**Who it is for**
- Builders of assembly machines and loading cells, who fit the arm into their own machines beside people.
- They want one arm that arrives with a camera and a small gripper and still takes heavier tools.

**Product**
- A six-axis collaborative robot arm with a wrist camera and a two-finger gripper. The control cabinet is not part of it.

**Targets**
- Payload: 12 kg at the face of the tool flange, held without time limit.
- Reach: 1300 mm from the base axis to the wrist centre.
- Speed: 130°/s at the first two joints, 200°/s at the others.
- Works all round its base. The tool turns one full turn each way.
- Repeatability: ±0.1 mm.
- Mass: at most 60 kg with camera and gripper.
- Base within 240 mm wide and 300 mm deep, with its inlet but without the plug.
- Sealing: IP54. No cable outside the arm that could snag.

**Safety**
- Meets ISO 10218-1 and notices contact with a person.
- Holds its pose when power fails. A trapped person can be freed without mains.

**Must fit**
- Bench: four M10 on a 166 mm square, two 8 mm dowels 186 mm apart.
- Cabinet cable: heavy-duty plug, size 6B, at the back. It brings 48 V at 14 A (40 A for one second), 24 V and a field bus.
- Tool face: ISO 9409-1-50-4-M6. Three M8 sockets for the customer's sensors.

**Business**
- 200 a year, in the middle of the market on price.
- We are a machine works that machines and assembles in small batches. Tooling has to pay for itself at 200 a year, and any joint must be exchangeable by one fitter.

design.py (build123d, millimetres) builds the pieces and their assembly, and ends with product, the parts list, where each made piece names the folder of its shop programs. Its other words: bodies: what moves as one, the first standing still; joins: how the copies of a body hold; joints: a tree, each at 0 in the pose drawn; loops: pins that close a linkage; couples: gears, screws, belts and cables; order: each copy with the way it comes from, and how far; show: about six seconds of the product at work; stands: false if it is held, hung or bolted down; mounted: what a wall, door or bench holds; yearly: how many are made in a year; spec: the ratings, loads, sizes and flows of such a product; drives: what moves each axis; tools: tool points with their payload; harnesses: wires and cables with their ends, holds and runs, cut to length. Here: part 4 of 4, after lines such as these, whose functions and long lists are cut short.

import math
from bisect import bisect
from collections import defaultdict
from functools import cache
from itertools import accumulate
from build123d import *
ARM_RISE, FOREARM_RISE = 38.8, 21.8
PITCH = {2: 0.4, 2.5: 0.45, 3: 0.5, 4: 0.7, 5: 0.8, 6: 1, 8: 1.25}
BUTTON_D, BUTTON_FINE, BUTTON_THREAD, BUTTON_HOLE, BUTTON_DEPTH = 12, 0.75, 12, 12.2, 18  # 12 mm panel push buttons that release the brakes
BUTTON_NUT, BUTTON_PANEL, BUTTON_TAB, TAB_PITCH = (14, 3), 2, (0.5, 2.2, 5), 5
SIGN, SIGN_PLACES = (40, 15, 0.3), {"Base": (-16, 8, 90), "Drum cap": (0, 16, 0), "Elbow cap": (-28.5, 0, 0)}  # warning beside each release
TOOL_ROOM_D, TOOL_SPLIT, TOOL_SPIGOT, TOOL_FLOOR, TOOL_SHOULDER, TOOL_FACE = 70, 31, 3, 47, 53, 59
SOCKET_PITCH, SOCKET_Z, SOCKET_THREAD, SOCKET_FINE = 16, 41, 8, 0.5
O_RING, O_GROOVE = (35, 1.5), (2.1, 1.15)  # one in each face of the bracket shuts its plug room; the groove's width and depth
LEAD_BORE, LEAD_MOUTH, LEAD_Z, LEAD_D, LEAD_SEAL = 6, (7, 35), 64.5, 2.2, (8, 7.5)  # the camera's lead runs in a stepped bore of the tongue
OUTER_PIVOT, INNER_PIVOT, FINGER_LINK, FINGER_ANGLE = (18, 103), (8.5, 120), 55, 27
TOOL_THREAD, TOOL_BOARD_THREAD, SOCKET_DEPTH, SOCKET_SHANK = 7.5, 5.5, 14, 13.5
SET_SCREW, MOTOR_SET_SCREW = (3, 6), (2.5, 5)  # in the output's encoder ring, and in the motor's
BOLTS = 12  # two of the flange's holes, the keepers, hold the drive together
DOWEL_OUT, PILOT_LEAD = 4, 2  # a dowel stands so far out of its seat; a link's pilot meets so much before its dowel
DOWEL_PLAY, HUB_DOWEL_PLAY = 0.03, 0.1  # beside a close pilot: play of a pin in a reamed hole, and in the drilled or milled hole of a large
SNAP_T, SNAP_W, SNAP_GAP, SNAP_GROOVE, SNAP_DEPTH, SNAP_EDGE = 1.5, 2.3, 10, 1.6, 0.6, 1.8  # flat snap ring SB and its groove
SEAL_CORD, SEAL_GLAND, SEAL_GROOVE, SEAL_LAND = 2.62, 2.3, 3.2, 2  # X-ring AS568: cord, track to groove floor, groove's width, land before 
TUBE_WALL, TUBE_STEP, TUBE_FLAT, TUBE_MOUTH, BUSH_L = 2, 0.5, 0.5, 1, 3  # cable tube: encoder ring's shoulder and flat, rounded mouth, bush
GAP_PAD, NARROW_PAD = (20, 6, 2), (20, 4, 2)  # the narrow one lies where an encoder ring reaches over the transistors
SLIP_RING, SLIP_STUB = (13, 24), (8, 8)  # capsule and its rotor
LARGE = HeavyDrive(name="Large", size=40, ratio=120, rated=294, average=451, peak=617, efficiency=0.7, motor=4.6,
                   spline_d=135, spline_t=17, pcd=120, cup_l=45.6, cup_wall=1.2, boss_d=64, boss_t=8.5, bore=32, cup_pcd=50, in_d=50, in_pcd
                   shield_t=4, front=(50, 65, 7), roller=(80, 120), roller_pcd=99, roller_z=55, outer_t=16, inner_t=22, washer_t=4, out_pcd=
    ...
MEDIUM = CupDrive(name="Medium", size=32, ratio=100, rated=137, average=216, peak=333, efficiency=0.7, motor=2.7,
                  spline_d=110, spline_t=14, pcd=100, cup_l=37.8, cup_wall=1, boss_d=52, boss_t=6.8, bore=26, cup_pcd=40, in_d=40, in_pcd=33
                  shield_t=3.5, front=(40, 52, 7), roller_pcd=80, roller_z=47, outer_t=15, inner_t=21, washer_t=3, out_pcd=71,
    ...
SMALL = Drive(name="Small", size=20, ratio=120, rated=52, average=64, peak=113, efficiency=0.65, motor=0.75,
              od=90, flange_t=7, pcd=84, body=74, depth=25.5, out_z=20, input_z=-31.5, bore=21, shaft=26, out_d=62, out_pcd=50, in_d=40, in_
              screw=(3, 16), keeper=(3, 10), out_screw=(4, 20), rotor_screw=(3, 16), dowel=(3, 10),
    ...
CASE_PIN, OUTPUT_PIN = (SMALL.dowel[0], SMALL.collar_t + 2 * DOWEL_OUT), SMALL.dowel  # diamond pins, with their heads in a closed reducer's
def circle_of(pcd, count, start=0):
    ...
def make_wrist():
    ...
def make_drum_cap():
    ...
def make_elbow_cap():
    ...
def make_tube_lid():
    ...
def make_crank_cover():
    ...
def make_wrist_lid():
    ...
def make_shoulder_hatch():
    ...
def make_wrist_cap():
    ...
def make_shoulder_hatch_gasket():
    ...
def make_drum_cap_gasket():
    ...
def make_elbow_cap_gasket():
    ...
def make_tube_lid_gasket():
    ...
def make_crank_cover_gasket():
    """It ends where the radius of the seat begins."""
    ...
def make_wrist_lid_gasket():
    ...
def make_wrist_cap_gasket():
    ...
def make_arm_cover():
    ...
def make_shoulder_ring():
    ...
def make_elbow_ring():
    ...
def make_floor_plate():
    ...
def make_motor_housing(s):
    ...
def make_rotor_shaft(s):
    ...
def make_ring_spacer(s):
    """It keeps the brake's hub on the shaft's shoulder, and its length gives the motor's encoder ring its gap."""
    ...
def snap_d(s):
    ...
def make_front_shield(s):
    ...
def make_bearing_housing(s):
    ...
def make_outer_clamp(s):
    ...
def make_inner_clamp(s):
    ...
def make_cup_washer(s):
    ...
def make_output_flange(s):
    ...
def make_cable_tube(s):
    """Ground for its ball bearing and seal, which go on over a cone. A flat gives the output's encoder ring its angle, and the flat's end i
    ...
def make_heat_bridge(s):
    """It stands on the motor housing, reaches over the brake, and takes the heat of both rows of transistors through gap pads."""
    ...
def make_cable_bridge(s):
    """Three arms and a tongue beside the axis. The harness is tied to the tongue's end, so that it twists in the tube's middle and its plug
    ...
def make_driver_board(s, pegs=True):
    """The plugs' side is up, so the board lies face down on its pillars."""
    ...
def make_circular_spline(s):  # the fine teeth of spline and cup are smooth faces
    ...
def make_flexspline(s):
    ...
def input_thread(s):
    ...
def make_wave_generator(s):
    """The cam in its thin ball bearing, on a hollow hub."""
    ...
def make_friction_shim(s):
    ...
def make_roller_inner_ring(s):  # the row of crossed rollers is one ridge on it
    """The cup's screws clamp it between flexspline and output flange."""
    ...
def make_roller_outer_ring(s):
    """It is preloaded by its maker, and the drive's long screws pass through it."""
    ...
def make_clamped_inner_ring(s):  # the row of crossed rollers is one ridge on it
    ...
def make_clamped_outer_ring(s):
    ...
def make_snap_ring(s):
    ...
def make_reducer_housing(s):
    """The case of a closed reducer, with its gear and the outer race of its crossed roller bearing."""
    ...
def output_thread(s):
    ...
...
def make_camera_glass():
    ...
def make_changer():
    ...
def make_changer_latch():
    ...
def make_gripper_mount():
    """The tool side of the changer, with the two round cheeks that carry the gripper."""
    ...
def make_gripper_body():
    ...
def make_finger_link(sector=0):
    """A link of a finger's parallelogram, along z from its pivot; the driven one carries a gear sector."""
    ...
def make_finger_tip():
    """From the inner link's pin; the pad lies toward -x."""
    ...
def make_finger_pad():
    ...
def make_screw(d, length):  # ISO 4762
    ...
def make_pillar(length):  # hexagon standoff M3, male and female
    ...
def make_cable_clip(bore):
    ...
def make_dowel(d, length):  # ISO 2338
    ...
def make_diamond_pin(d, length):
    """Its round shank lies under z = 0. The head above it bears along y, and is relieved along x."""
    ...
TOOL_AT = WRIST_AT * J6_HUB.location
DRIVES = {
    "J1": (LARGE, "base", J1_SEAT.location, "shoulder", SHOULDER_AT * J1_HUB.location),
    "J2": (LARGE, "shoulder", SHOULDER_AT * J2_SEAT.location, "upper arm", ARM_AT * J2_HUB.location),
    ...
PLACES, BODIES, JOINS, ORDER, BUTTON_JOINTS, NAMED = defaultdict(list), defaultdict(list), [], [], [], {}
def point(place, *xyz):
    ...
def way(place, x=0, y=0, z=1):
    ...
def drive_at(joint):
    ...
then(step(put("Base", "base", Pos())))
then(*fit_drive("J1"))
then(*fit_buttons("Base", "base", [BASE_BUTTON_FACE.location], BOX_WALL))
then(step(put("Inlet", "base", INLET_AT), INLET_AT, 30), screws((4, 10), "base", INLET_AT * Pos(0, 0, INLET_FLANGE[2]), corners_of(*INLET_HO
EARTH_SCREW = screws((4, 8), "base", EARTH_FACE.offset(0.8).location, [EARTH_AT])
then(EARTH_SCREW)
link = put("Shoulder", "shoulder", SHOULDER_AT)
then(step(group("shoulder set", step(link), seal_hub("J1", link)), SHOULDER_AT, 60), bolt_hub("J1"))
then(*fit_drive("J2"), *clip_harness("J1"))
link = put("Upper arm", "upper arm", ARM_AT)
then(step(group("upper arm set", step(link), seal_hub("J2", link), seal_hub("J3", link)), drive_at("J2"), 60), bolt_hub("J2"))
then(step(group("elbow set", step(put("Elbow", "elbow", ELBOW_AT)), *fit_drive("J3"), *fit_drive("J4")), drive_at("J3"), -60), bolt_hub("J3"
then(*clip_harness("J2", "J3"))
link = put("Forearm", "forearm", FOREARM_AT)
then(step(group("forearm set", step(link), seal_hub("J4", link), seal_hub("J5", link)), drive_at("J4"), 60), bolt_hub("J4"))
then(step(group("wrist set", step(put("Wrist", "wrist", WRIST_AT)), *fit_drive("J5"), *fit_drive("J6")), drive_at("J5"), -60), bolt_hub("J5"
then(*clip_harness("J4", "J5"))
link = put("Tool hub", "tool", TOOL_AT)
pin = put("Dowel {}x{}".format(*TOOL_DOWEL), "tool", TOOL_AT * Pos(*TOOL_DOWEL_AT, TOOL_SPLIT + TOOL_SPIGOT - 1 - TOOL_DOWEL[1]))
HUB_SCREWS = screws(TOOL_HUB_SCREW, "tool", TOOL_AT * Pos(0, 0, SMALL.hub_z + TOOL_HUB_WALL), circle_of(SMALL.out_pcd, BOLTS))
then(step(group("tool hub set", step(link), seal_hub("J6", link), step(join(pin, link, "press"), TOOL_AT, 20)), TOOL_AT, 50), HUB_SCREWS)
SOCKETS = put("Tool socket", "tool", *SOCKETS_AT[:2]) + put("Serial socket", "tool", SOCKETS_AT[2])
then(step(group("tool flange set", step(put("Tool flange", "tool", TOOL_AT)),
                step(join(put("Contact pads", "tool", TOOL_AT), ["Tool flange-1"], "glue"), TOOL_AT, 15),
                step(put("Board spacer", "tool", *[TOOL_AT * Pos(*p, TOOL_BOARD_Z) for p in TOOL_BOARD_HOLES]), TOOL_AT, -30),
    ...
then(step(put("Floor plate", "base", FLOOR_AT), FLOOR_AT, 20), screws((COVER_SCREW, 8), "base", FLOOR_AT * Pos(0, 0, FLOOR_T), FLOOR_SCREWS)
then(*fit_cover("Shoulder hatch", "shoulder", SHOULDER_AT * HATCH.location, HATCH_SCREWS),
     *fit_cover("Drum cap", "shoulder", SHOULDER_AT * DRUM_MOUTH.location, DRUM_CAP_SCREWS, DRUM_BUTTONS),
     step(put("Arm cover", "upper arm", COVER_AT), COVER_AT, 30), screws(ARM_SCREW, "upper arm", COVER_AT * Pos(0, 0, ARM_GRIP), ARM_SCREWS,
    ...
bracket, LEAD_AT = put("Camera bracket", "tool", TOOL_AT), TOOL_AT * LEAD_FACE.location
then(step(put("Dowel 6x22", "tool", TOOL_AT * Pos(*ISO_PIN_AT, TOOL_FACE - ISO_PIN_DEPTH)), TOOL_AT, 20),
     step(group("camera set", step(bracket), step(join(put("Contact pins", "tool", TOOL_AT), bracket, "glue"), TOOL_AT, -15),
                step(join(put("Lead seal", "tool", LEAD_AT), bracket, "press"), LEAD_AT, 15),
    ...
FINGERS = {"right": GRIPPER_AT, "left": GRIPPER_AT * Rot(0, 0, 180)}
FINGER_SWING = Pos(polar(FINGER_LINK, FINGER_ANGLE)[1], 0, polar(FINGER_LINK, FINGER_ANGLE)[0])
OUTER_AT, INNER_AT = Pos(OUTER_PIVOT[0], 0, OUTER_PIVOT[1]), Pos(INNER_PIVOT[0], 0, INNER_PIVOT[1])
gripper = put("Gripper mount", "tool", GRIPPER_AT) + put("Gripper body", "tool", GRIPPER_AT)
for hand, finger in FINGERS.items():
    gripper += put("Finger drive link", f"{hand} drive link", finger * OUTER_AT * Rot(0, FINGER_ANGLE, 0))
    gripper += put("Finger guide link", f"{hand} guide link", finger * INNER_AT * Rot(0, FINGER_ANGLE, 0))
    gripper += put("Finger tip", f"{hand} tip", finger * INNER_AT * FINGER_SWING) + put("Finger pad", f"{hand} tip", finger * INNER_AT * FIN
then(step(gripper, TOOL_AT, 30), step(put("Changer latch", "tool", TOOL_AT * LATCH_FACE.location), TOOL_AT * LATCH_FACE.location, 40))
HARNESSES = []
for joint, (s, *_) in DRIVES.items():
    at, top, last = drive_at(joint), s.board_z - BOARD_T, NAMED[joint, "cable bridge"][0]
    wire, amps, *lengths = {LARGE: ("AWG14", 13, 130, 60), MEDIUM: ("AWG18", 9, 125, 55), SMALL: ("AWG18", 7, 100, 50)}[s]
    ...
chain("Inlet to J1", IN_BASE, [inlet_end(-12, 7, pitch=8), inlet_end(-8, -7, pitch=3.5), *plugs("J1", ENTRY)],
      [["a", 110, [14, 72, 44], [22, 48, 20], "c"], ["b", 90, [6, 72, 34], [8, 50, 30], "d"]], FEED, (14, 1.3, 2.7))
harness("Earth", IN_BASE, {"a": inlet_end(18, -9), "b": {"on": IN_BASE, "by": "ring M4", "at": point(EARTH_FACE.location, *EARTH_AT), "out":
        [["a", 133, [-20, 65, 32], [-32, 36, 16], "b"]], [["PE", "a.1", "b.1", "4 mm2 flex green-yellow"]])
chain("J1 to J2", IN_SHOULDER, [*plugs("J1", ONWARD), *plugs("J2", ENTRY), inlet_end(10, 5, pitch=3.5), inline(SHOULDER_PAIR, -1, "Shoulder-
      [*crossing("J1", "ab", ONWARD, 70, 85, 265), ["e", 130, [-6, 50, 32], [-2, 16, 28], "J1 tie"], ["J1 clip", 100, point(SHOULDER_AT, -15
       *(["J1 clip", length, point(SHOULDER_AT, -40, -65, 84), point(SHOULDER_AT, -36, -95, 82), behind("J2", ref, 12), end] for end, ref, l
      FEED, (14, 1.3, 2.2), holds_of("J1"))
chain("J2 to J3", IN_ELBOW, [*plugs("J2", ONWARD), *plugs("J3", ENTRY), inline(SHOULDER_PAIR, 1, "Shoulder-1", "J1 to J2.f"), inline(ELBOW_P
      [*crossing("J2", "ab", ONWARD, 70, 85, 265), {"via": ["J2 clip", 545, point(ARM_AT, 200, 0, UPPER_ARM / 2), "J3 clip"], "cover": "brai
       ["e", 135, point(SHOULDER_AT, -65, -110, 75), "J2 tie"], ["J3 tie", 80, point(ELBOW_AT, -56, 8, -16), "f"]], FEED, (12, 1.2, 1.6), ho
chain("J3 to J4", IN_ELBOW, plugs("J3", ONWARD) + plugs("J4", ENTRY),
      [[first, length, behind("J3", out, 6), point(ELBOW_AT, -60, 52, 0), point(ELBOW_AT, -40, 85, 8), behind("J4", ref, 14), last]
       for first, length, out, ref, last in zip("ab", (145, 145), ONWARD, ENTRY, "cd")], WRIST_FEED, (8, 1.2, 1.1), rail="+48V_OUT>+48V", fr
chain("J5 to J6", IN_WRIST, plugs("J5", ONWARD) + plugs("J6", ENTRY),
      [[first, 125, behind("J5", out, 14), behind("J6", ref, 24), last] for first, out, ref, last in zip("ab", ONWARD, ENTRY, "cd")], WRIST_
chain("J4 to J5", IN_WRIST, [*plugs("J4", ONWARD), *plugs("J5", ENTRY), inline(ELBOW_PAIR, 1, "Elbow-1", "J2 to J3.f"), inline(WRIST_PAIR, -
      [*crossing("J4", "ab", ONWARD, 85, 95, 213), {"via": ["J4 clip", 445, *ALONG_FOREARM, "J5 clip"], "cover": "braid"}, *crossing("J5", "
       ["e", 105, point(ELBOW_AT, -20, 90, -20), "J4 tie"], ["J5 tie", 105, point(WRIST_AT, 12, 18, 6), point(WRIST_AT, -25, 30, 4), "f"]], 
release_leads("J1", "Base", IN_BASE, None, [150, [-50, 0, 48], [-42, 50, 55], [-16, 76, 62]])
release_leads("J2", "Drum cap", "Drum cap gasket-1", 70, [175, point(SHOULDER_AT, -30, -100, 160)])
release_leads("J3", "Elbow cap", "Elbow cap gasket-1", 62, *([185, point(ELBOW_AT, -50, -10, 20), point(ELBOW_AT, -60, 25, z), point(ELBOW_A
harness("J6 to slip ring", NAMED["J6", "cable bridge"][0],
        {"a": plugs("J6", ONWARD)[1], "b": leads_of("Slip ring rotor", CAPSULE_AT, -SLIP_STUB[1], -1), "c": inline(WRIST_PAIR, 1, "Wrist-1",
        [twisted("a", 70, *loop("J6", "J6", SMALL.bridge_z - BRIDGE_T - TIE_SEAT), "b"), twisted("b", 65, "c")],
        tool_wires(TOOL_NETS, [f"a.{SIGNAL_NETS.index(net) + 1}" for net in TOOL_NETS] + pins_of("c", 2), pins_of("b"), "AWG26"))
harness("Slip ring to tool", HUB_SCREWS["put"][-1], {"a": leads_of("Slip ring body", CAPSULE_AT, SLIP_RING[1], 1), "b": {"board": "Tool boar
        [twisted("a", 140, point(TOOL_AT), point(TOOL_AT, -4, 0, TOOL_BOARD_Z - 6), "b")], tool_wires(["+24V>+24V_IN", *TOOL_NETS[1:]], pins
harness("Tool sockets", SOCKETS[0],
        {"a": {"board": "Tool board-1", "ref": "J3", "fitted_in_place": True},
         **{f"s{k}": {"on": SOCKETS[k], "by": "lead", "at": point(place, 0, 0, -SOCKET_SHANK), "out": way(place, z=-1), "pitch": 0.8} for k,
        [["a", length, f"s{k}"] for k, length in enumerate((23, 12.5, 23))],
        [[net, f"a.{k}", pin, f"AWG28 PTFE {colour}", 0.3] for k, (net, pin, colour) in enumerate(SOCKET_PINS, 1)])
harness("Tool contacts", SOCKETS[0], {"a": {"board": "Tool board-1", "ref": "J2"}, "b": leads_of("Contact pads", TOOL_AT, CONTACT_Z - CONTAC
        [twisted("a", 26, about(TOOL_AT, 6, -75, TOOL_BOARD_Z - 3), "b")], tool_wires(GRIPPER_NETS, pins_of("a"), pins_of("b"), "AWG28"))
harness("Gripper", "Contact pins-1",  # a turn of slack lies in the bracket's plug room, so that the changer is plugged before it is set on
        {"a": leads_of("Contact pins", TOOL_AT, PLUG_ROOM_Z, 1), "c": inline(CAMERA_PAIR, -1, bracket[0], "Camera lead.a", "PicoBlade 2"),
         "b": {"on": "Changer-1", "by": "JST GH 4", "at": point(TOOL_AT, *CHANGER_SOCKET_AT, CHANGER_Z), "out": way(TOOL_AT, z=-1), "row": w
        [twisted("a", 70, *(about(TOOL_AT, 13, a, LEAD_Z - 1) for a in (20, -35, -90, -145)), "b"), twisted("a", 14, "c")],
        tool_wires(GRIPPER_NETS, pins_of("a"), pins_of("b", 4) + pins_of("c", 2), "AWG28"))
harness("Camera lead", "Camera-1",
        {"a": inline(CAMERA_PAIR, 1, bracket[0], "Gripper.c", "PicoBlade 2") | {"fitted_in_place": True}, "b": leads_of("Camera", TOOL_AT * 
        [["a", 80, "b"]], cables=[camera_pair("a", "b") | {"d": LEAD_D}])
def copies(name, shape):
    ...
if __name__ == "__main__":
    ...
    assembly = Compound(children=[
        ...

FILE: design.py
        *copies("Wrist", make_wrist()),  # Wrist
        *copies("Tool hub", make_tool_hub()),  # Tool hub
        *copies("Tool flange", make_tool_flange()),  # Tool flange
        *copies("Contact pads", make_contact_pads()),  # Contact pads
        *copies("Contact pins", make_contact_pins()),  # Contact pins
        *copies("O-ring", make_o_ring()),  # O-ring
        *copies("Lead seal", make_lead_seal()),  # Lead seal
        *copies("Board spacer", make_board_spacer()),  # Board spacer
        *copies("Tool board", make_tool_board()),  # Tool board
        *copies("Tool socket", make_tool_socket(4)),  # Tool socket
        *copies("Serial socket", make_tool_socket(6)),  # Serial socket
        *copies("Floor plate", make_floor_plate()),  # Floor plate
        *copies("Shoulder hatch gasket", make_shoulder_hatch_gasket()),  # Shoulder hatch gasket
        *copies("Shoulder hatch", make_shoulder_hatch()),  # Shoulder hatch
        *copies("Drum cap gasket", make_drum_cap_gasket()),  # Drum cap gasket
        *copies("Drum cap", make_drum_cap()),  # Drum cap
        *copies("Arm cover", make_arm_cover()),  # Arm cover
        *copies("Shoulder ring", make_shoulder_ring()),  # Shoulder ring
        *copies("Elbow ring", make_elbow_ring()),  # Elbow ring
        *copies("Elbow cap gasket", make_elbow_cap_gasket()),  # Elbow cap gasket
        *copies("Elbow cap", make_elbow_cap()),  # Elbow cap
        *copies("Tube lid gasket", make_tube_lid_gasket()),  # Tube lid gasket
        *copies("Tube lid", make_tube_lid()),  # Tube lid
        *copies("Crank cover gasket", make_crank_cover_gasket()),  # Crank cover gasket
        *copies("Crank cover", make_crank_cover()),  # Crank cover
        *copies("Wrist lid gasket", make_wrist_lid_gasket()),  # Wrist lid gasket
        *copies("Wrist lid", make_wrist_lid()),  # Wrist lid
        *copies("Wrist cap gasket", make_wrist_cap_gasket()),  # Wrist cap gasket
        *copies("Wrist cap", make_wrist_cap()),  # Wrist cap
        *copies("Camera bracket", make_camera_bracket()),  # Camera bracket
        *copies("Changer", make_changer()),  # Changer
        *copies("Camera", make_camera()),  # Camera
        *copies("Camera glass", make_camera_glass()),  # Camera glass
        *copies("Gripper mount", make_gripper_mount()),  # Gripper mount
        *copies("Gripper body", make_gripper_body()),  # Gripper body
        *copies("Finger drive link", make_finger_link(OUTER_PIVOT[0])),  # Finger drive link
        *copies("Finger guide link", make_finger_link()),  # Finger guide link
        *copies("Finger tip", make_finger_tip()),  # Finger tip
        *copies("Finger pad", make_finger_pad()),  # Finger pad
        *copies("Changer latch", make_changer_latch()),  # Changer latch
        *copies("Large rotor shaft", make_rotor_shaft(LARGE)),  # Large rotor shaft
        *copies("Large motor housing", make_motor_housing(LARGE)),  # Large motor housing
        *copies("Large output flange", make_output_flange(LARGE)),  # Large output flange
        *copies("Large driver board", make_driver_board(LARGE)),  # Large driver board
        *copies("Large motor rotor", make_motor_rotor(LARGE)),  # Large motor rotor
        *copies("Large tube bearing inner ring", make_bearing_inner(*LARGE.steady)),  # Large tube bearing inner ring
        *copies("Large tube bearing outer ring", make_bearing_outer(*LARGE.steady)),  # Large tube bearing outer ring
        *copies("Large cable bridge", make_cable_bridge(LARGE)),  # Large cable bridge

        *copies("Large tube seal", make_tube_seal(LARGE)),  # Large tube seal
        *copies("Large snap ring", make_snap_ring(LARGE)),  # Large snap ring
        *copies("Large heat bridge", make_heat_bridge(LARGE)),  # Large heat bridge
        *copies("Large stator stack", make_stator_stack(LARGE)),  # Large stator stack
        *copies("Large stator winding", make_stator_winding(LARGE)),  # Large stator winding
        *copies("Large cable tube", make_cable_tube(LARGE)),  # Large cable tube
        *copies("Large cable bush", make_cable_bush(LARGE)),  # Large cable bush
        *copies("Large circular spline", make_circular_spline(LARGE)),  # Large circular spline
        *copies("Large flexspline", make_flexspline(LARGE)),  # Large flexspline
        *copies("Large wave generator", make_wave_generator(LARGE)),  # Large wave generator
        *copies("Large friction shim", make_friction_shim(LARGE)),  # Large friction shim
        *copies("Large front shield", make_front_shield(LARGE)),  # Large front shield
        *copies("Large bearing housing", make_bearing_housing(LARGE)),  # Large bearing housing
        *copies("Large roller outer ring", make_clamped_outer_ring(LARGE)),  # Large roller outer ring
        *copies("Large roller inner ring", make_clamped_inner_ring(LARGE)),  # Large roller inner ring
        *copies("Large outer clamp", make_outer_clamp(LARGE)),  # Large outer clamp
        *copies("Large inner clamp", make_inner_clamp(LARGE)),  # Large inner clamp
        *copies("Large cup washer", make_cup_washer(LARGE)),  # Large cup washer
        *copies("Large front bearing inner ring", make_bearing_inner(*LARGE.front)),  # Large front bearing inner ring
        *copies("Large front bearing outer ring", make_bearing_outer(*LARGE.front)),  # Large front bearing outer ring
        *copies("Large rear bearing inner ring", make_bearing_inner(*LARGE.bearing)),  # Large rear bearing inner ring
        *copies("Large rear bearing outer ring", make_bearing_outer(*LARGE.bearing)),  # Large rear bearing outer ring
        *copies("Large brake body", make_brake_body(LARGE)),  # Large brake body
        *copies("Large brake disc", make_brake_disc(LARGE)),  # Large brake disc
        *copies("Large ring spacer", make_ring_spacer(LARGE)),  # Large ring spacer
        *copies("Large motor encoder ring", make_motor_encoder_ring(LARGE)),  # Large motor encoder ring
        *copies("Large output encoder ring", make_output_encoder_ring(LARGE)),  # Large output encoder ring
        *copies("Large joint seal", make_joint_seal(LARGE)),  # Large joint seal
        *copies("Medium joint seal", make_joint_seal(MEDIUM)),  # Medium joint seal
        *copies("Medium rotor shaft", make_rotor_shaft(MEDIUM)),  # Medium rotor shaft
        *copies("Medium motor housing", make_motor_housing(MEDIUM)),  # Medium motor housing
        *copies("Medium output flange", make_output_flange(MEDIUM)),  # Medium output flange
        *copies("Medium driver board", make_driver_board(MEDIUM)),  # Medium driver board
        *copies("Medium motor rotor", make_motor_rotor(MEDIUM)),  # Medium motor rotor
        *copies("Medium tube bearing inner ring", make_bearing_inner(*MEDIUM.steady)),  # Medium tube bearing inner ring
        *copies("Medium tube bearing outer ring", make_bearing_outer(*MEDIUM.steady)),  # Medium tube bearing outer ring
        *copies("Medium cable bridge", make_cable_bridge(MEDIUM)),  # Medium cable bridge
        *copies("Medium tube seal", make_tube_seal(MEDIUM)),  # Medium tube seal
        *copies("Medium snap ring", make_snap_ring(MEDIUM)),  # Medium snap ring
        *copies("Medium heat bridge", make_heat_bridge(MEDIUM)),  # Medium heat bridge
        *copies("Medium stator stack", make_stator_stack(MEDIUM)),  # Medium stator stack
        *copies("Medium stator winding", make_stator_winding(MEDIUM)),  # Medium stator winding
        *copies("Medium cable tube", make_cable_tube(MEDIUM)),  # Medium cable tube
        *copies("Medium cable bush", make_cable_bush(MEDIUM)),  # Medium cable bush
        *copies("Medium circular spline", make_circular_spline(MEDIUM)),  # Medium circular spline
        *copies("Medium flexspline", make_flexspline(MEDIUM)),  # Medium flexspline
        *copies("Medium wave generator", make_wave_generator(MEDIUM)),  # Medium wave generator
        *copies("Medium friction shim", make_friction_shim(MEDIUM)),  # Medium friction shim
        *copies("Medium front shield", make_front_shield(MEDIUM)),  # Medium front shield
        *copies("Medium bearing housing", make_bearing_housing(MEDIUM)),  # Medium bearing housing
        *copies("Medium roller outer ring", make_roller_outer_ring(MEDIUM)),  # Medium roller outer ring
        *copies("Medium roller inner ring", make_roller_inner_ring(MEDIUM)),  # Medium roller inner ring
        *copies("Medium cup washer", make_cup_washer(MEDIUM)),  # Medium cup washer
        *copies("Medium front bearing inner ring", make_bearing_inner(*MEDIUM.front)),  # Medium front bearing inner ring
        *copies("Medium front bearing outer ring", make_bearing_outer(*MEDIUM.front)),  # Medium front bearing outer ring
        *copies("Medium rear bearing inner ring", make_bearing_inner(*MEDIUM.bearing)),  # Medium rear bearing inner ring
        *copies("Medium rear bearing outer ring", make_bearing_outer(*MEDIUM.bearing)),  # Medium rear bearing outer ring
        *copies("Medium brake body", make_brake_body(MEDIUM)),  # Medium brake body
        *copies("Medium brake disc", make_brake_disc(MEDIUM)),  # Medium brake disc
        *copies("Medium ring spacer", make_ring_spacer(MEDIUM)),  # Medium ring spacer
        *copies("Medium motor encoder ring", make_motor_encoder_ring(MEDIUM)),  # Medium motor encoder ring
        *copies("Medium output encoder ring", make_output_encoder_ring(MEDIUM)),  # Medium output encoder ring
        *copies("Small rotor shaft", make_rotor_shaft(SMALL)),  # Small rotor shaft
        *copies("Small motor housing", make_motor_housing(SMALL)),  # Small motor housing
        *copies("Small output flange", make_output_flange(SMALL)),  # Small output flange
        *copies("Small driver board", make_driver_board(SMALL)),  # Small driver board
        *copies("Small motor rotor", make_motor_rotor(SMALL)),  # Small motor rotor
        *copies("Small tube bearing inner ring", make_bearing_inner(*SMALL.steady)),  # Small tube bearing inner ring
        *copies("Small tube bearing outer ring", make_bearing_outer(*SMALL.steady)),  # Small tube bearing outer ring
        *copies("Small cable bridge", make_cable_bridge(SMALL)),  # Small cable bridge
        *copies("Small stator stack", make_stator_stack(SMALL)),  # Small stator stack
        *copies("Small stator winding", make_stator_winding(SMALL)),  # Small stator winding
        *copies("Small cable tube", make_cable_tube(SMALL)),  # Small cable tube
        *copies("Small cable bush", make_cable_bush(SMALL)),  # Small cable bush
        *copies("Small reducer housing", make_reducer_housing(SMALL)),  # Small reducer housing
        *copies("Small reducer output", make_reducer_output(SMALL)),  # Small reducer output
        *copies("Small reducer input", make_reducer_input(SMALL)),  # Small reducer input
        *copies("Small rear bearing inner ring", make_bearing_inner(*SMALL.bearing)),  # Small rear bearing inner ring
        *copies("Small rear bearing outer ring", make_bearing_outer(*SMALL.bearing)),  # Small rear bearing outer ring
        *copies("Small brake body", make_brake_body(SMALL)),  # Small brake body
        *copies("Small brake disc", make_brake_disc(SMALL)),  # Small brake disc
        *copies("Small ring spacer", make_ring_spacer(SMALL)),  # Small ring spacer
        *copies("Small motor encoder ring", make_motor_encoder_ring(SMALL)),  # Small motor encoder ring
        *copies("Small output encoder ring", make_output_encoder_ring(SMALL)),  # Small output encoder ring
        *copies("Small joint seal", make_joint_seal(SMALL)),  # Small joint seal
        *copies("Gap pad", make_gap_pad(GAP_PAD)),  # Gap pad
        *copies("Narrow gap pad", make_gap_pad(NARROW_PAD)),  # Narrow gap pad
        *copies("Slip ring body", make_slip_ring_body()),  # Slip ring body
        *copies("Slip ring rotor", make_slip_ring_rotor()),  # Slip ring rotor
        *copies("Clip 5.5", make_cable_clip(SMALL.bundle)),  # Clip 5.5
        *copies("Clip 6.5", make_cable_clip(LARGE.bundle)),  # Clip 6.5
        *copies("Pillar M3x8", make_pillar(8)),  # Pillar M3x8
        *copies("Pillar M3x12", make_pillar(12)),  # Pillar M3x12
        *copies("Pillar M3x20", make_pillar(20)),  # Pillar M3x20
        *copies("Pillar M3x25", make_pillar(25)),  # Pillar M3x25
        *copies("Pillar M3x30", make_pillar(30)),  # Pillar M3x30
        *copies("Dowel 3x10", make_dowel(3, 10)),  # Dowel 3x10
        *copies("Dowel 5x10", make_dowel(5, 10)),  # Dowel 5x10
        *copies("Dowel 6x12", make_dowel(6, 12)),  # Dowel 6x12
        *copies("Dowel 6x22", make_dowel(6, 22)),  # Dowel 6x22
        *copies("Diamond pin 3x10", make_diamond_pin(*OUTPUT_PIN)),  # Diamond pin 3x10
        *copies("Diamond pin 3x12", make_diamond_pin(*CASE_PIN)),  # Diamond pin 3x12
        *copies("Screw M2.5x8", make_screw(2.5, 8)),  # Screw M2.5x8
        *copies("Screw M2.5x20", make_screw(2.5, 20)),  # Screw M2.5x20
        *copies("Screw M3x8", make_screw(3, 8)),  # Screw M3x8
        *copies("Screw M3x10", make_screw(3, 10)),  # Screw M3x10
        *copies("Screw M3x16", make_screw(3, 16)),  # Screw M3x16
        *copies("Screw M3x25", make_screw(3, 25)),  # Screw M3x25
        *copies("Screw M3x30", make_screw(3, 30)),  # Screw M3x30
        *copies("Screw M4x8", make_screw(4, 8)),  # Screw M4x8
        *copies("Screw M4x10", make_screw(4, 10)),  # Screw M4x10
        *copies("Screw M4x12", make_screw(4, 12)),  # Screw M4x12
        *copies("Screw M4x16", make_screw(4, 16)),  # Screw M4x16
        *copies("Screw M4x20", make_screw(4, 20)),  # Screw M4x20
        *copies("Screw M4x25", make_screw(4, 25)),  # Screw M4x25
        *copies("Screw M4x30", make_screw(4, 30)),  # Screw M4x30
        *copies("Screw M5x16", make_screw(5, 16)),  # Screw M5x16
        *copies("Screw M5x70", make_screw(5, 70)),  # Screw M5x70
        *copies("Screw M5x80", make_screw(5, 80)),  # Screw M5x80
        *copies("Screw M6x16", make_screw(6, 16)),  # Screw M6x16
        *copies("Screw M6x25", make_screw(6, 25)),  # Screw M6x25
        *copies("Screw M6x40", make_screw(6, 40)),  # Screw M6x40
        *copies("Screw M6x35", make_screw(6, 35)),  # Screw M6x35
        *copies("Screw M6x60", make_screw(6, 60)),  # Screw M6x60
        *copies("Screw M8x20", make_screw(8, 20)),  # Screw M8x20
        *copies("Screw M8x30", make_screw(8, 30)),  # Screw M8x30
    ])


# ---- The product ----
def made(name, material, finish):
    return {name: {"folder": name.lower().replace(" ", "_"), "material": material, "finish": finish}}


def bought(name, sold_as, material, finish, grams, threads=()):
    return {name: {"bought": sold_as, "material": material, "finish": finish, "grams": grams, **({"threads": list(threads)} if threads else {})}}


def threads(points, d, z0, z1, male=False, pitch=None):
    return [{"male": male, "d": d, "pitch": pitch or PITCH[d], "from": [x, y, z0], "to": [x, y, z1]} for x, y in points]


def set_screw_thread(s, ring):
    face, (_, (d, _), depth) = set_screw_face(s, ring).location, set_screw_of(s, ring)
    return [{"male": False, "d": d, "pitch": PITCH[d], "from": point(face), "to": point(face, 0, 0, -depth)}]


DARK, ORANGE, BRIGHT = "#332b2b paint", "#e8641e paint", "aluminium"
# The motors are stock laminations, wound to give their lasting torque at the joint's top speed on 48 V; the two larger have a longer stack.
# size: grams of the reducer's fixed, output and input parts; motor, grams of stack, coil heads, rotor; brake, its grams; ball bearings; X-ring
RATINGS = {
    LARGE: ((850, 340, 640), "13 N m peak, 48 V, 26 A rms, 2600 rpm loaded, 3150 idle", (640, 100, 354), "6.5 N m, 24 V, 12 W", 620,
            {"rear": "6806", "front": "6810", "tube": "6704"}, "161, 139.37"),
    MEDIUM: ((445, 178, 360), "7.5 N m peak, 48 V, 18 A rms, 3350 rpm loaded, 3750 idle", (390, 58, 216), "3.5 N m, 24 V, 10 W", 420,
             {"rear": "6805", "front": "6808", "tube": "6704"}, "157, 113.97"),
    SMALL: ((900, 276, 140), "2.1 N m peak, 48 V, 7 A rms, 4000 rpm loaded, 5000 idle", (89, 36, 72), "1 N m, 24 V, 8 W", 210, {"rear": "6705", "tube": "6703"}, "150, 72.69"),
}
ROLLERS = {  # as sold, grams of outer and inner ring
    LARGE: ("crossed roller bearing 80 x 120 x 16, split outer ring, 42.1 kN", 402, 298),
    MEDIUM: ("bolted crossed roller bearing for cup set 32, 26 x 110 x 21, one-piece rings, preloaded, sealed, 15 kN dynamic, 25 static", 470, 590),
}
GRIPPER = "two-finger electric gripper with gear motor and lead screw, 24 V, 106 mm stroke, 40 N, with quick changer"
CAMERA = "stereo depth camera with tilt foot and lead, IP54, 100BASE-T1 Ethernet, 12 V and 3 W over its pair"
CAPSULE = "capsule slip ring {} x {} with leads, four ways of 2 A and one pair for 100 Mbit Ethernet".format(*SLIP_RING)
BUTTON = "panel push button 12 mm, momentary, flush, 2 A"
PIECES = {}
for name, finish in (("Base", DARK), ("Shoulder", DARK), ("Upper arm", DARK), ("Arm cover", DARK), ("Elbow", ORANGE), ("Forearm", ORANGE), ("Wrist", ORANGE)):
    PIECES |= made(name, "aluminium A356", finish)  # tempered to T6 by the foundry
for name in ("Shoulder hatch", "Drum cap"):
    PIECES |= made(name, "PA12", DARK)
for name in ("Elbow cap", "Tube lid", "Crank cover", "Wrist lid", "Wrist cap", "Shoulder ring", "Elbow ring"):
    PIECES |= made(name, "PA12", ORANGE)
for name in (name for name in PLACES if name.endswith("gasket")):
    PIECES |= made(name, "foam", "black rubber")  # closed-cell EPDM
for name in ("Tool hub", "Tool flange", "Camera bracket"):
    PIECES |= made(name, "aluminium 6061-T6", BRIGHT)
PIECES |= made("Floor plate", "aluminium 5052-H32", BRIGHT) | made("Tool board", "FR4", "green")
for s, (gear_grams, motor_rating, motor_grams, brake_rating, brake_grams, bearings, x_ring) in RATINGS.items():
    torques = f"{s.ratio} to 1, {s.rated} N m at 2000 rpm, {s.average} N m average, {s.peak} N m peak, bore {s.bore}"
    motor = f"frameless torque motor {s.stator_d} x {s.stack}, bore {s.rotor_bore}, {s.motor} N m, {motor_rating}"
    brake = f"spring-applied hollow-shaft brake {brake_rating}, {s.brake_d} x {s.brake_l}"
    input_threads = threads(circle_of(s.in_pcd, 6), s.rotor_screw[0], s.input_z, s.input_z + input_thread(s))
    PIECES |= made(f"{s.name} motor housing", "aluminium 6061-T6", BRIGHT) | made(f"{s.name} rotor shaft", "steel C45", "blackened steel")
    PIECES |= made(f"{s.name} output flange", "steel C45", "blackened steel") | made(f"{s.name} cable tube", f"stainless steel {420 if s.sunk else 304}", "stainless steel")
    PIECES |= made(f"{s.name} driver board", "FR4", "green") | made(f"{s.name} cable bridge", "PA12", "white plastic")
    PIECES |= made(f"{s.name} ring spacer", "aluminium 6061-T6", BRIGHT)
    if s.clamped:
        PIECES |= made(f"{s.name} outer clamp", "steel C45", "blackened steel") | made(f"{s.name} inner clamp", "alloy steel 42CrMo4", "blackened steel")
    if s.sunk:
        reducer = f"strain wave reducer, cup component set {s.size} with hollow wave generator, {torques}"
        roller = ROLLERS[s][0]
        PIECES |= made(f"{s.name} front shield", "aluminium 6061-T6", BRIGHT) | made(f"{s.name} bearing housing", "aluminium 6061-T6", BRIGHT)
        PIECES |= made(f"{s.name} cup washer", "alloy steel 42CrMo4", "blackened steel") | made(f"{s.name} heat bridge", "aluminium 6061-T6", BRIGHT)
        PIECES |= bought(f"{s.name} circular spline", reducer, "cast iron", "grey steel", gear_grams[0])
        PIECES |= bought(f"{s.name} flexspline", reducer, "alloy steel", "bright steel", gear_grams[1])
        PIECES |= bought(f"{s.name} wave generator", reducer, "bearing steel", "bright steel", gear_grams[2], input_threads)
        PIECES |= bought(f"{s.name} roller outer ring", roller, "bearing steel", "ground steel", ROLLERS[s][1])
        PIECES |= bought(f"{s.name} roller inner ring", roller, "bearing steel", "ground steel", ROLLERS[s][2])
        PIECES |= bought(f"{s.name} snap ring", f"bore circlip, flat snap ring SB {s.front[1]}, groove {snap_d(s)} x {SNAP_GROOVE}", "spring steel", "blackened steel", round(s.front[1] / 12.5, 1))
        PIECES |= bought(f"{s.name} tube seal", "rotary shaft seal G {} x {} x {}, NBR".format(s.tube_d, *s.tube_seal), "rubber NBR", "black rubber", 1.8)
        PIECES |= bought(f"{s.name} friction shim", f"diamond-coated friction shim for a size {s.size} flexspline, friction 0.5", "spring steel", "nickel", round(s.cup_pcd ** 2 / 820, 1))
    else:
        reducer = f"strain wave reducer, hollow unit {s.size} of the high-torque series, {torques}, 187 N m tilting moment"
        PIECES |= bought(f"{s.name} reducer housing", reducer, "alloy steel", "grey steel", gear_grams[0])
        PIECES |= bought(f"{s.name} reducer output", reducer, "bearing steel", "bright steel", gear_grams[1],
                         threads(circle_of(s.out_pcd, BOLTS), s.out_screw[0], s.out_z, s.out_z - output_thread(s)))
        PIECES |= bought(f"{s.name} reducer input", reducer, "alloy steel", "bright steel", gear_grams[2], input_threads)
    for end, number in bearings.items():
        size = getattr(s, {"front": "front", "rear": "bearing", "tube": "steady"}[end])
        for ring in ("inner", "outer"):
            PIECES |= bought(f"{s.name} {end} bearing {ring} ring", "sealed ball bearing {}, {} x {} x {}".format(number, *size), "bearing steel", "ground steel",
                             round((size[1] ** 2 - size[0] ** 2) * size[2] / 480))
    PIECES |= bought(f"{s.name} stator stack", motor, "laminated silicon steel", "steel", motor_grams[0])
    PIECES |= bought(f"{s.name} stator winding", motor, "copper, potted", "copper", motor_grams[1])
    PIECES |= bought(f"{s.name} motor rotor", motor, "steel ring with neodymium magnets", "nickel", motor_grams[2])
    PIECES |= bought(f"{s.name} brake body", brake, "mild steel S235", "zinc steel", brake_grams)
    PIECES |= bought(f"{s.name} brake disc", brake, "steel hub with linings", "black linings", round(brake_grams / 12))
    PIECES |= bought(f"{s.name} motor encoder ring", f"magnetic encoder ring {s.ring_d}, absolute 18 bit, D bore", "stainless steel 430", "blackened steel", s.ring_d - 18,
                     set_screw_thread(s, "motor"))
    PIECES |= bought(f"{s.name} output encoder ring", f"magnetic encoder ring {s.ring_d}, absolute 18 bit, D bore {s.ring_seat:g}", "stainless steel 430", "blackened steel", round((s.ring_d ** 2 - s.tube_d ** 2) / 29),
                     set_screw_thread(s, "output"))
    PIECES |= bought(f"{s.name} cable bush", f"flanged plastic bush {s.tube_bore} x {s.tube_bore + 2} x {BUSH_L + 1}", "PA6", "black plastic", 0.5)
    PIECES |= bought(f"{s.name} joint seal", f"X-ring seal AS568-{x_ring} x {SEAL_CORD}, NBR 80, greased", "rubber NBR", "black rubber", round(s.track_d / 46, 1))
for name, size, grams in (("Gap pad", GAP_PAD, 0.7), ("Narrow gap pad", NARROW_PAD, 0.5)):
    PIECES |= bought(name, "self-adhesive thermal gap pad {} x {} x {}, soft, insulating, 5 W/mK".format(*size), "silicone rubber", "light grey rubber", grams)
PIECES |= bought("Slip ring body", CAPSULE, "PBT-GF30", "black plastic", 6) | bought("Slip ring rotor", CAPSULE, "PBT-GF30", "black plastic", 2)
PIECES |= bought("Encoder read head", "magnetic encoder read head, absolute, SPI, 3.3 V", "glass-epoxy", "black plastic", 1)
PIECES |= bought("Inlet", "heavy-duty bulkhead connector 6B, modular: two contacts of 40 A, six of 10 A, one data pair, and earth", "aluminium A380", "light grey paint", 160)
for name, pins, amps in (("Tool socket", 4, 3), ("Serial socket", 6, 1.5)):
    PIECES |= bought(name, f"circular connector M8 A, {pins} pins, panel socket with leads, 30 V, {amps} A", "brass", "blackened steel", 6,
                     threads([(0, 0)], SOCKET_THREAD, 0, -SOCKET_SHANK, True, SOCKET_FINE))
PIECES |= bought("Contact pads", "spring-pin connector, 6 ways, pad half, potted, IP67, with leads, 30 V, 2 A", "PBT-GF30", "black plastic", 1)
PIECES |= bought("Contact pins", "spring-pin connector, 6 ways, pin half, potted, IP67, with leads, 30 V, 2 A", "PBT-GF30", "black plastic", 2.5)
PIECES |= bought("Lead seal", f"single-wire seal for a {LEAD_MOUTH[0]} mm bore and a {LEAD_D} mm lead", "silicone rubber", "black rubber", 0.25)
PIECES |= bought("Release switch", BUTTON, "stainless steel 304", "stainless steel", 5, threads([(0, 0)], BUTTON_D, 0, -BUTTON_THREAD, True, BUTTON_FINE))
PIECES |= bought("Release button", BUTTON, "stainless steel 304", "stainless steel", 0.8)
PIECES |= bought("Release switch nut", BUTTON, "nickel brass", "nickel", 1.1, threads([(0, 0)], BUTTON_D, -BUTTON_PANEL, -BUTTON_PANEL - BUTTON_NUT[1], pitch=BUTTON_FINE))
PIECES |= bought("Release sign", "self-adhesive sign {} x {} x {}, printed: Hold arm up by hand or hoist, then press".format(*SIGN), "polyester", "yellow plastic", 0.3)
PIECES["O-ring"] = {"bought": "ORING {}x{}".format(*O_RING), "material": "rubber NBR", "finish": "black rubber"}
for name, size in (("Set screw", SET_SCREW), ("Motor set screw", MOTOR_SET_SCREW)):
    PIECES[name] = {"bought": "ISO4026 M{}x{}".format(*size), "finish": "blackened steel"}
for (d, length), grams in ((OUTPUT_PIN, 0.5), (CASE_PIN, 0.6)):
    PIECES |= bought(f"Diamond pin {d}x{length}", f"straight locating pin, diamond head {d - DOWEL_PLAY:g} x {DOWEL_OUT}, shank {d} m6 x {length - DOWEL_OUT}, hardened and ground",
                     "bearing steel", "steel", grams)
PIECES |= bought("Board spacer", "spacer sleeve 2.7 x 5 x 2", "PA6", "white plastic", 0.1)
PIECES |= bought("Camera", CAMERA, "aluminium", BRIGHT, 150) | bought("Camera glass", CAMERA, "glass", "black plastic", 9)

for name, material, finish, grams in (("Changer", "aluminium", BRIGHT, 55), ("Changer latch", "stainless steel", "blackened steel", 8), ("Gripper mount", "aluminium", BRIGHT, 190),
                                      ("Gripper body", "aluminium", "#c3c8cc paint", 470), ("Finger drive link", "aluminium", "dark grey paint", 24),
                                      ("Finger guide link", "aluminium", "dark grey paint", 18), ("Finger tip", "aluminium", BRIGHT, 11), ("Finger pad", "rubber EPDM", "black rubber", 7)):
    PIECES |= bought(name, GRIPPER, material, finish, grams)
for name in PLACES:
    kind, _, size = name.partition(" ")
    if kind in ("Screw", "Dowel"):
        PIECES[name] = {"bought": f"{'ISO4762' if kind == 'Screw' else 'ISO2338'} {size}", "finish": "blackened steel" if kind == "Screw" else "steel"}
    elif kind == "Clip":
        PIECES |= bought(name, f"cable clamp, P-clip for {size} mm, hole M3", "PA6", "black plastic", 0.3)
    elif kind == "Pillar":
        tall = int(size[3:])
        PIECES |= bought(name, f"male-female hexagon standoff M3 x {tall} + 6, 5.5 across flats, brass", "brass", "nickel", round(0.21 * tall, 1),
                         threads([(0, 0)], 3, 0, -6, True) + threads([(0, 0)], 3, tall, tall - 7))

AXES = {
    "J1": ("base", "shoulder", 180, 0, 130),
    "J2": ("shoulder", "upper arm", 150, ARM_RISE - 90, 130),
    "J3": ("upper arm", "elbow", 165, 180 - FOREARM_RISE - ARM_RISE, 200),
    "J4": ("elbow", "forearm", 190, 0, 200),
    "J5": ("forearm", "wrist", 170, -90 - FOREARM_RISE, 200),
    "J6": ("wrist", "tool", 360, 0, 200),
}
JOINTS, COUPLES, LOOPS, MOTORS = [], [], [], []
for joint, (before, after, travel, angle, speed) in AXES.items():
    (s, fixed), (case, output, cam) = DRIVES[joint][:2], NAMED[joint, "gear"]
    lasting = min(s.average, round(s.motor * s.ratio * s.efficiency))  # what both the motor and the reducer bear without end
    axis = {"type": "hinge", "at": point(drive_at(joint), 0, 0, s.out_z / 2), "axis": way(drive_at(joint))}
    JOINTS += [{"name": joint, "on": before, "moves": after, "range": [round(-travel - angle, 1), round(travel - angle, 1)], **axis},
               {"name": f"{joint} rotor", "on": fixed, "moves": f"{joint} rotor", **axis}]
    COUPLES.append({"follows": f"{joint} rotor", "drive": joint, "ratio": -s.ratio if fixed == before else s.ratio, "between": cam + (output if fixed == before else case), "unit": True})
    MOTORS.append({"joint": joint, "by": NAMED[joint, "stator stack"] + NAMED[joint, "motor rotor"], "rated": lasting, "peak": s.peak, "speed": speed, "brake": True})
for hand, finger in FINGERS.items():
    hinge = {"type": "hinge", "axis": way(finger, 0, 1, 0)}
    JOINTS += [{"name": f"{hand} finger", "on": "tool", "moves": f"{hand} drive link", "at": point(finger * OUTER_AT), "range": [-FINGER_ANGLE, 75 - FINGER_ANGLE], **hinge},
               {"name": f"{hand} tip", "on": f"{hand} drive link", "moves": f"{hand} tip", "at": point(finger * OUTER_AT * FINGER_SWING), **hinge},
               {"name": f"{hand} guide", "on": "tool", "moves": f"{hand} guide link", "at": point(finger * INNER_AT), **hinge}]
    LOOPS.append({"between": [f"{hand} guide link", f"{hand} tip"], "at": point(finger * INNER_AT * FINGER_SWING), "axis": hinge["axis"]})
# Inside the gripper one lead screw works both fingers, and holds them by locking itself rather than by a brake
COUPLES.append({"follows": "left finger", "drive": "right finger", "ratio": 1, "between": ["Finger drive link-2", "Finger drive link-1"], "unit": True})
MOTORS.append({"joint": "right finger", "by": ["Gripper body-1", "Finger drive link-1"], "rated": 2.2, "peak": 4.4, "speed": 70, "brake": True})

product = {
    "name": "Six-axis collaborative robot arm, 12 kg, with wrist camera and gripper",
    "yearly": 200,
    "pieces": PIECES,
    "bodies": dict(BODIES),
    "joins": JOINS,
    "joints": JOINTS + BUTTON_JOINTS,
    "loops": LOOPS,
    "couples": COUPLES,
    "drives": MOTORS,
    "tools": [{"on": "Tool flange-1", "at": point(TOOL_AT, 0, 0, TOOL_FACE), "payload_kg": 12}],
    "harnesses": HARNESSES,
    "order": ORDER,
    "stands": False,  # four M10 and two dowels hold it to the bench
    "mounted": ["Base-1"],
    "show": [
        {"move": {"J1": -40, "J2": 55, "J3": -25, "J5": 30, "J6": 40, "right finger": 45}, "seconds": 1.3},
        {"move": {"J2": 85, "J3": -20, "J5": 65}, "seconds": 0.9},
        {"move": {"right finger": -10}, "seconds": 0.8},
        {"move": {"J1": 15, "J2": 50, "J3": -35, "J4": 60, "J5": 50, "J6": -30}, "seconds": 1.2},
        {"move": {"J1": 65, "J2": 85, "J3": -20, "J4": 0, "J5": 65, "J6": -90}, "seconds": 1.2},
        {"move": {"right finger": 30}, "seconds": 0.6},
        {"move": {"J1": 0, "J2": 0, "J3": 0, "J5": 0, "J6": 0, "right finger": 0}, "seconds": 1.5},
    ],
    "spec": {"grams": 54200, "volts": 48, "ip": 54, "mates": [["Tool flange-1", "PCD 50"]]},
}
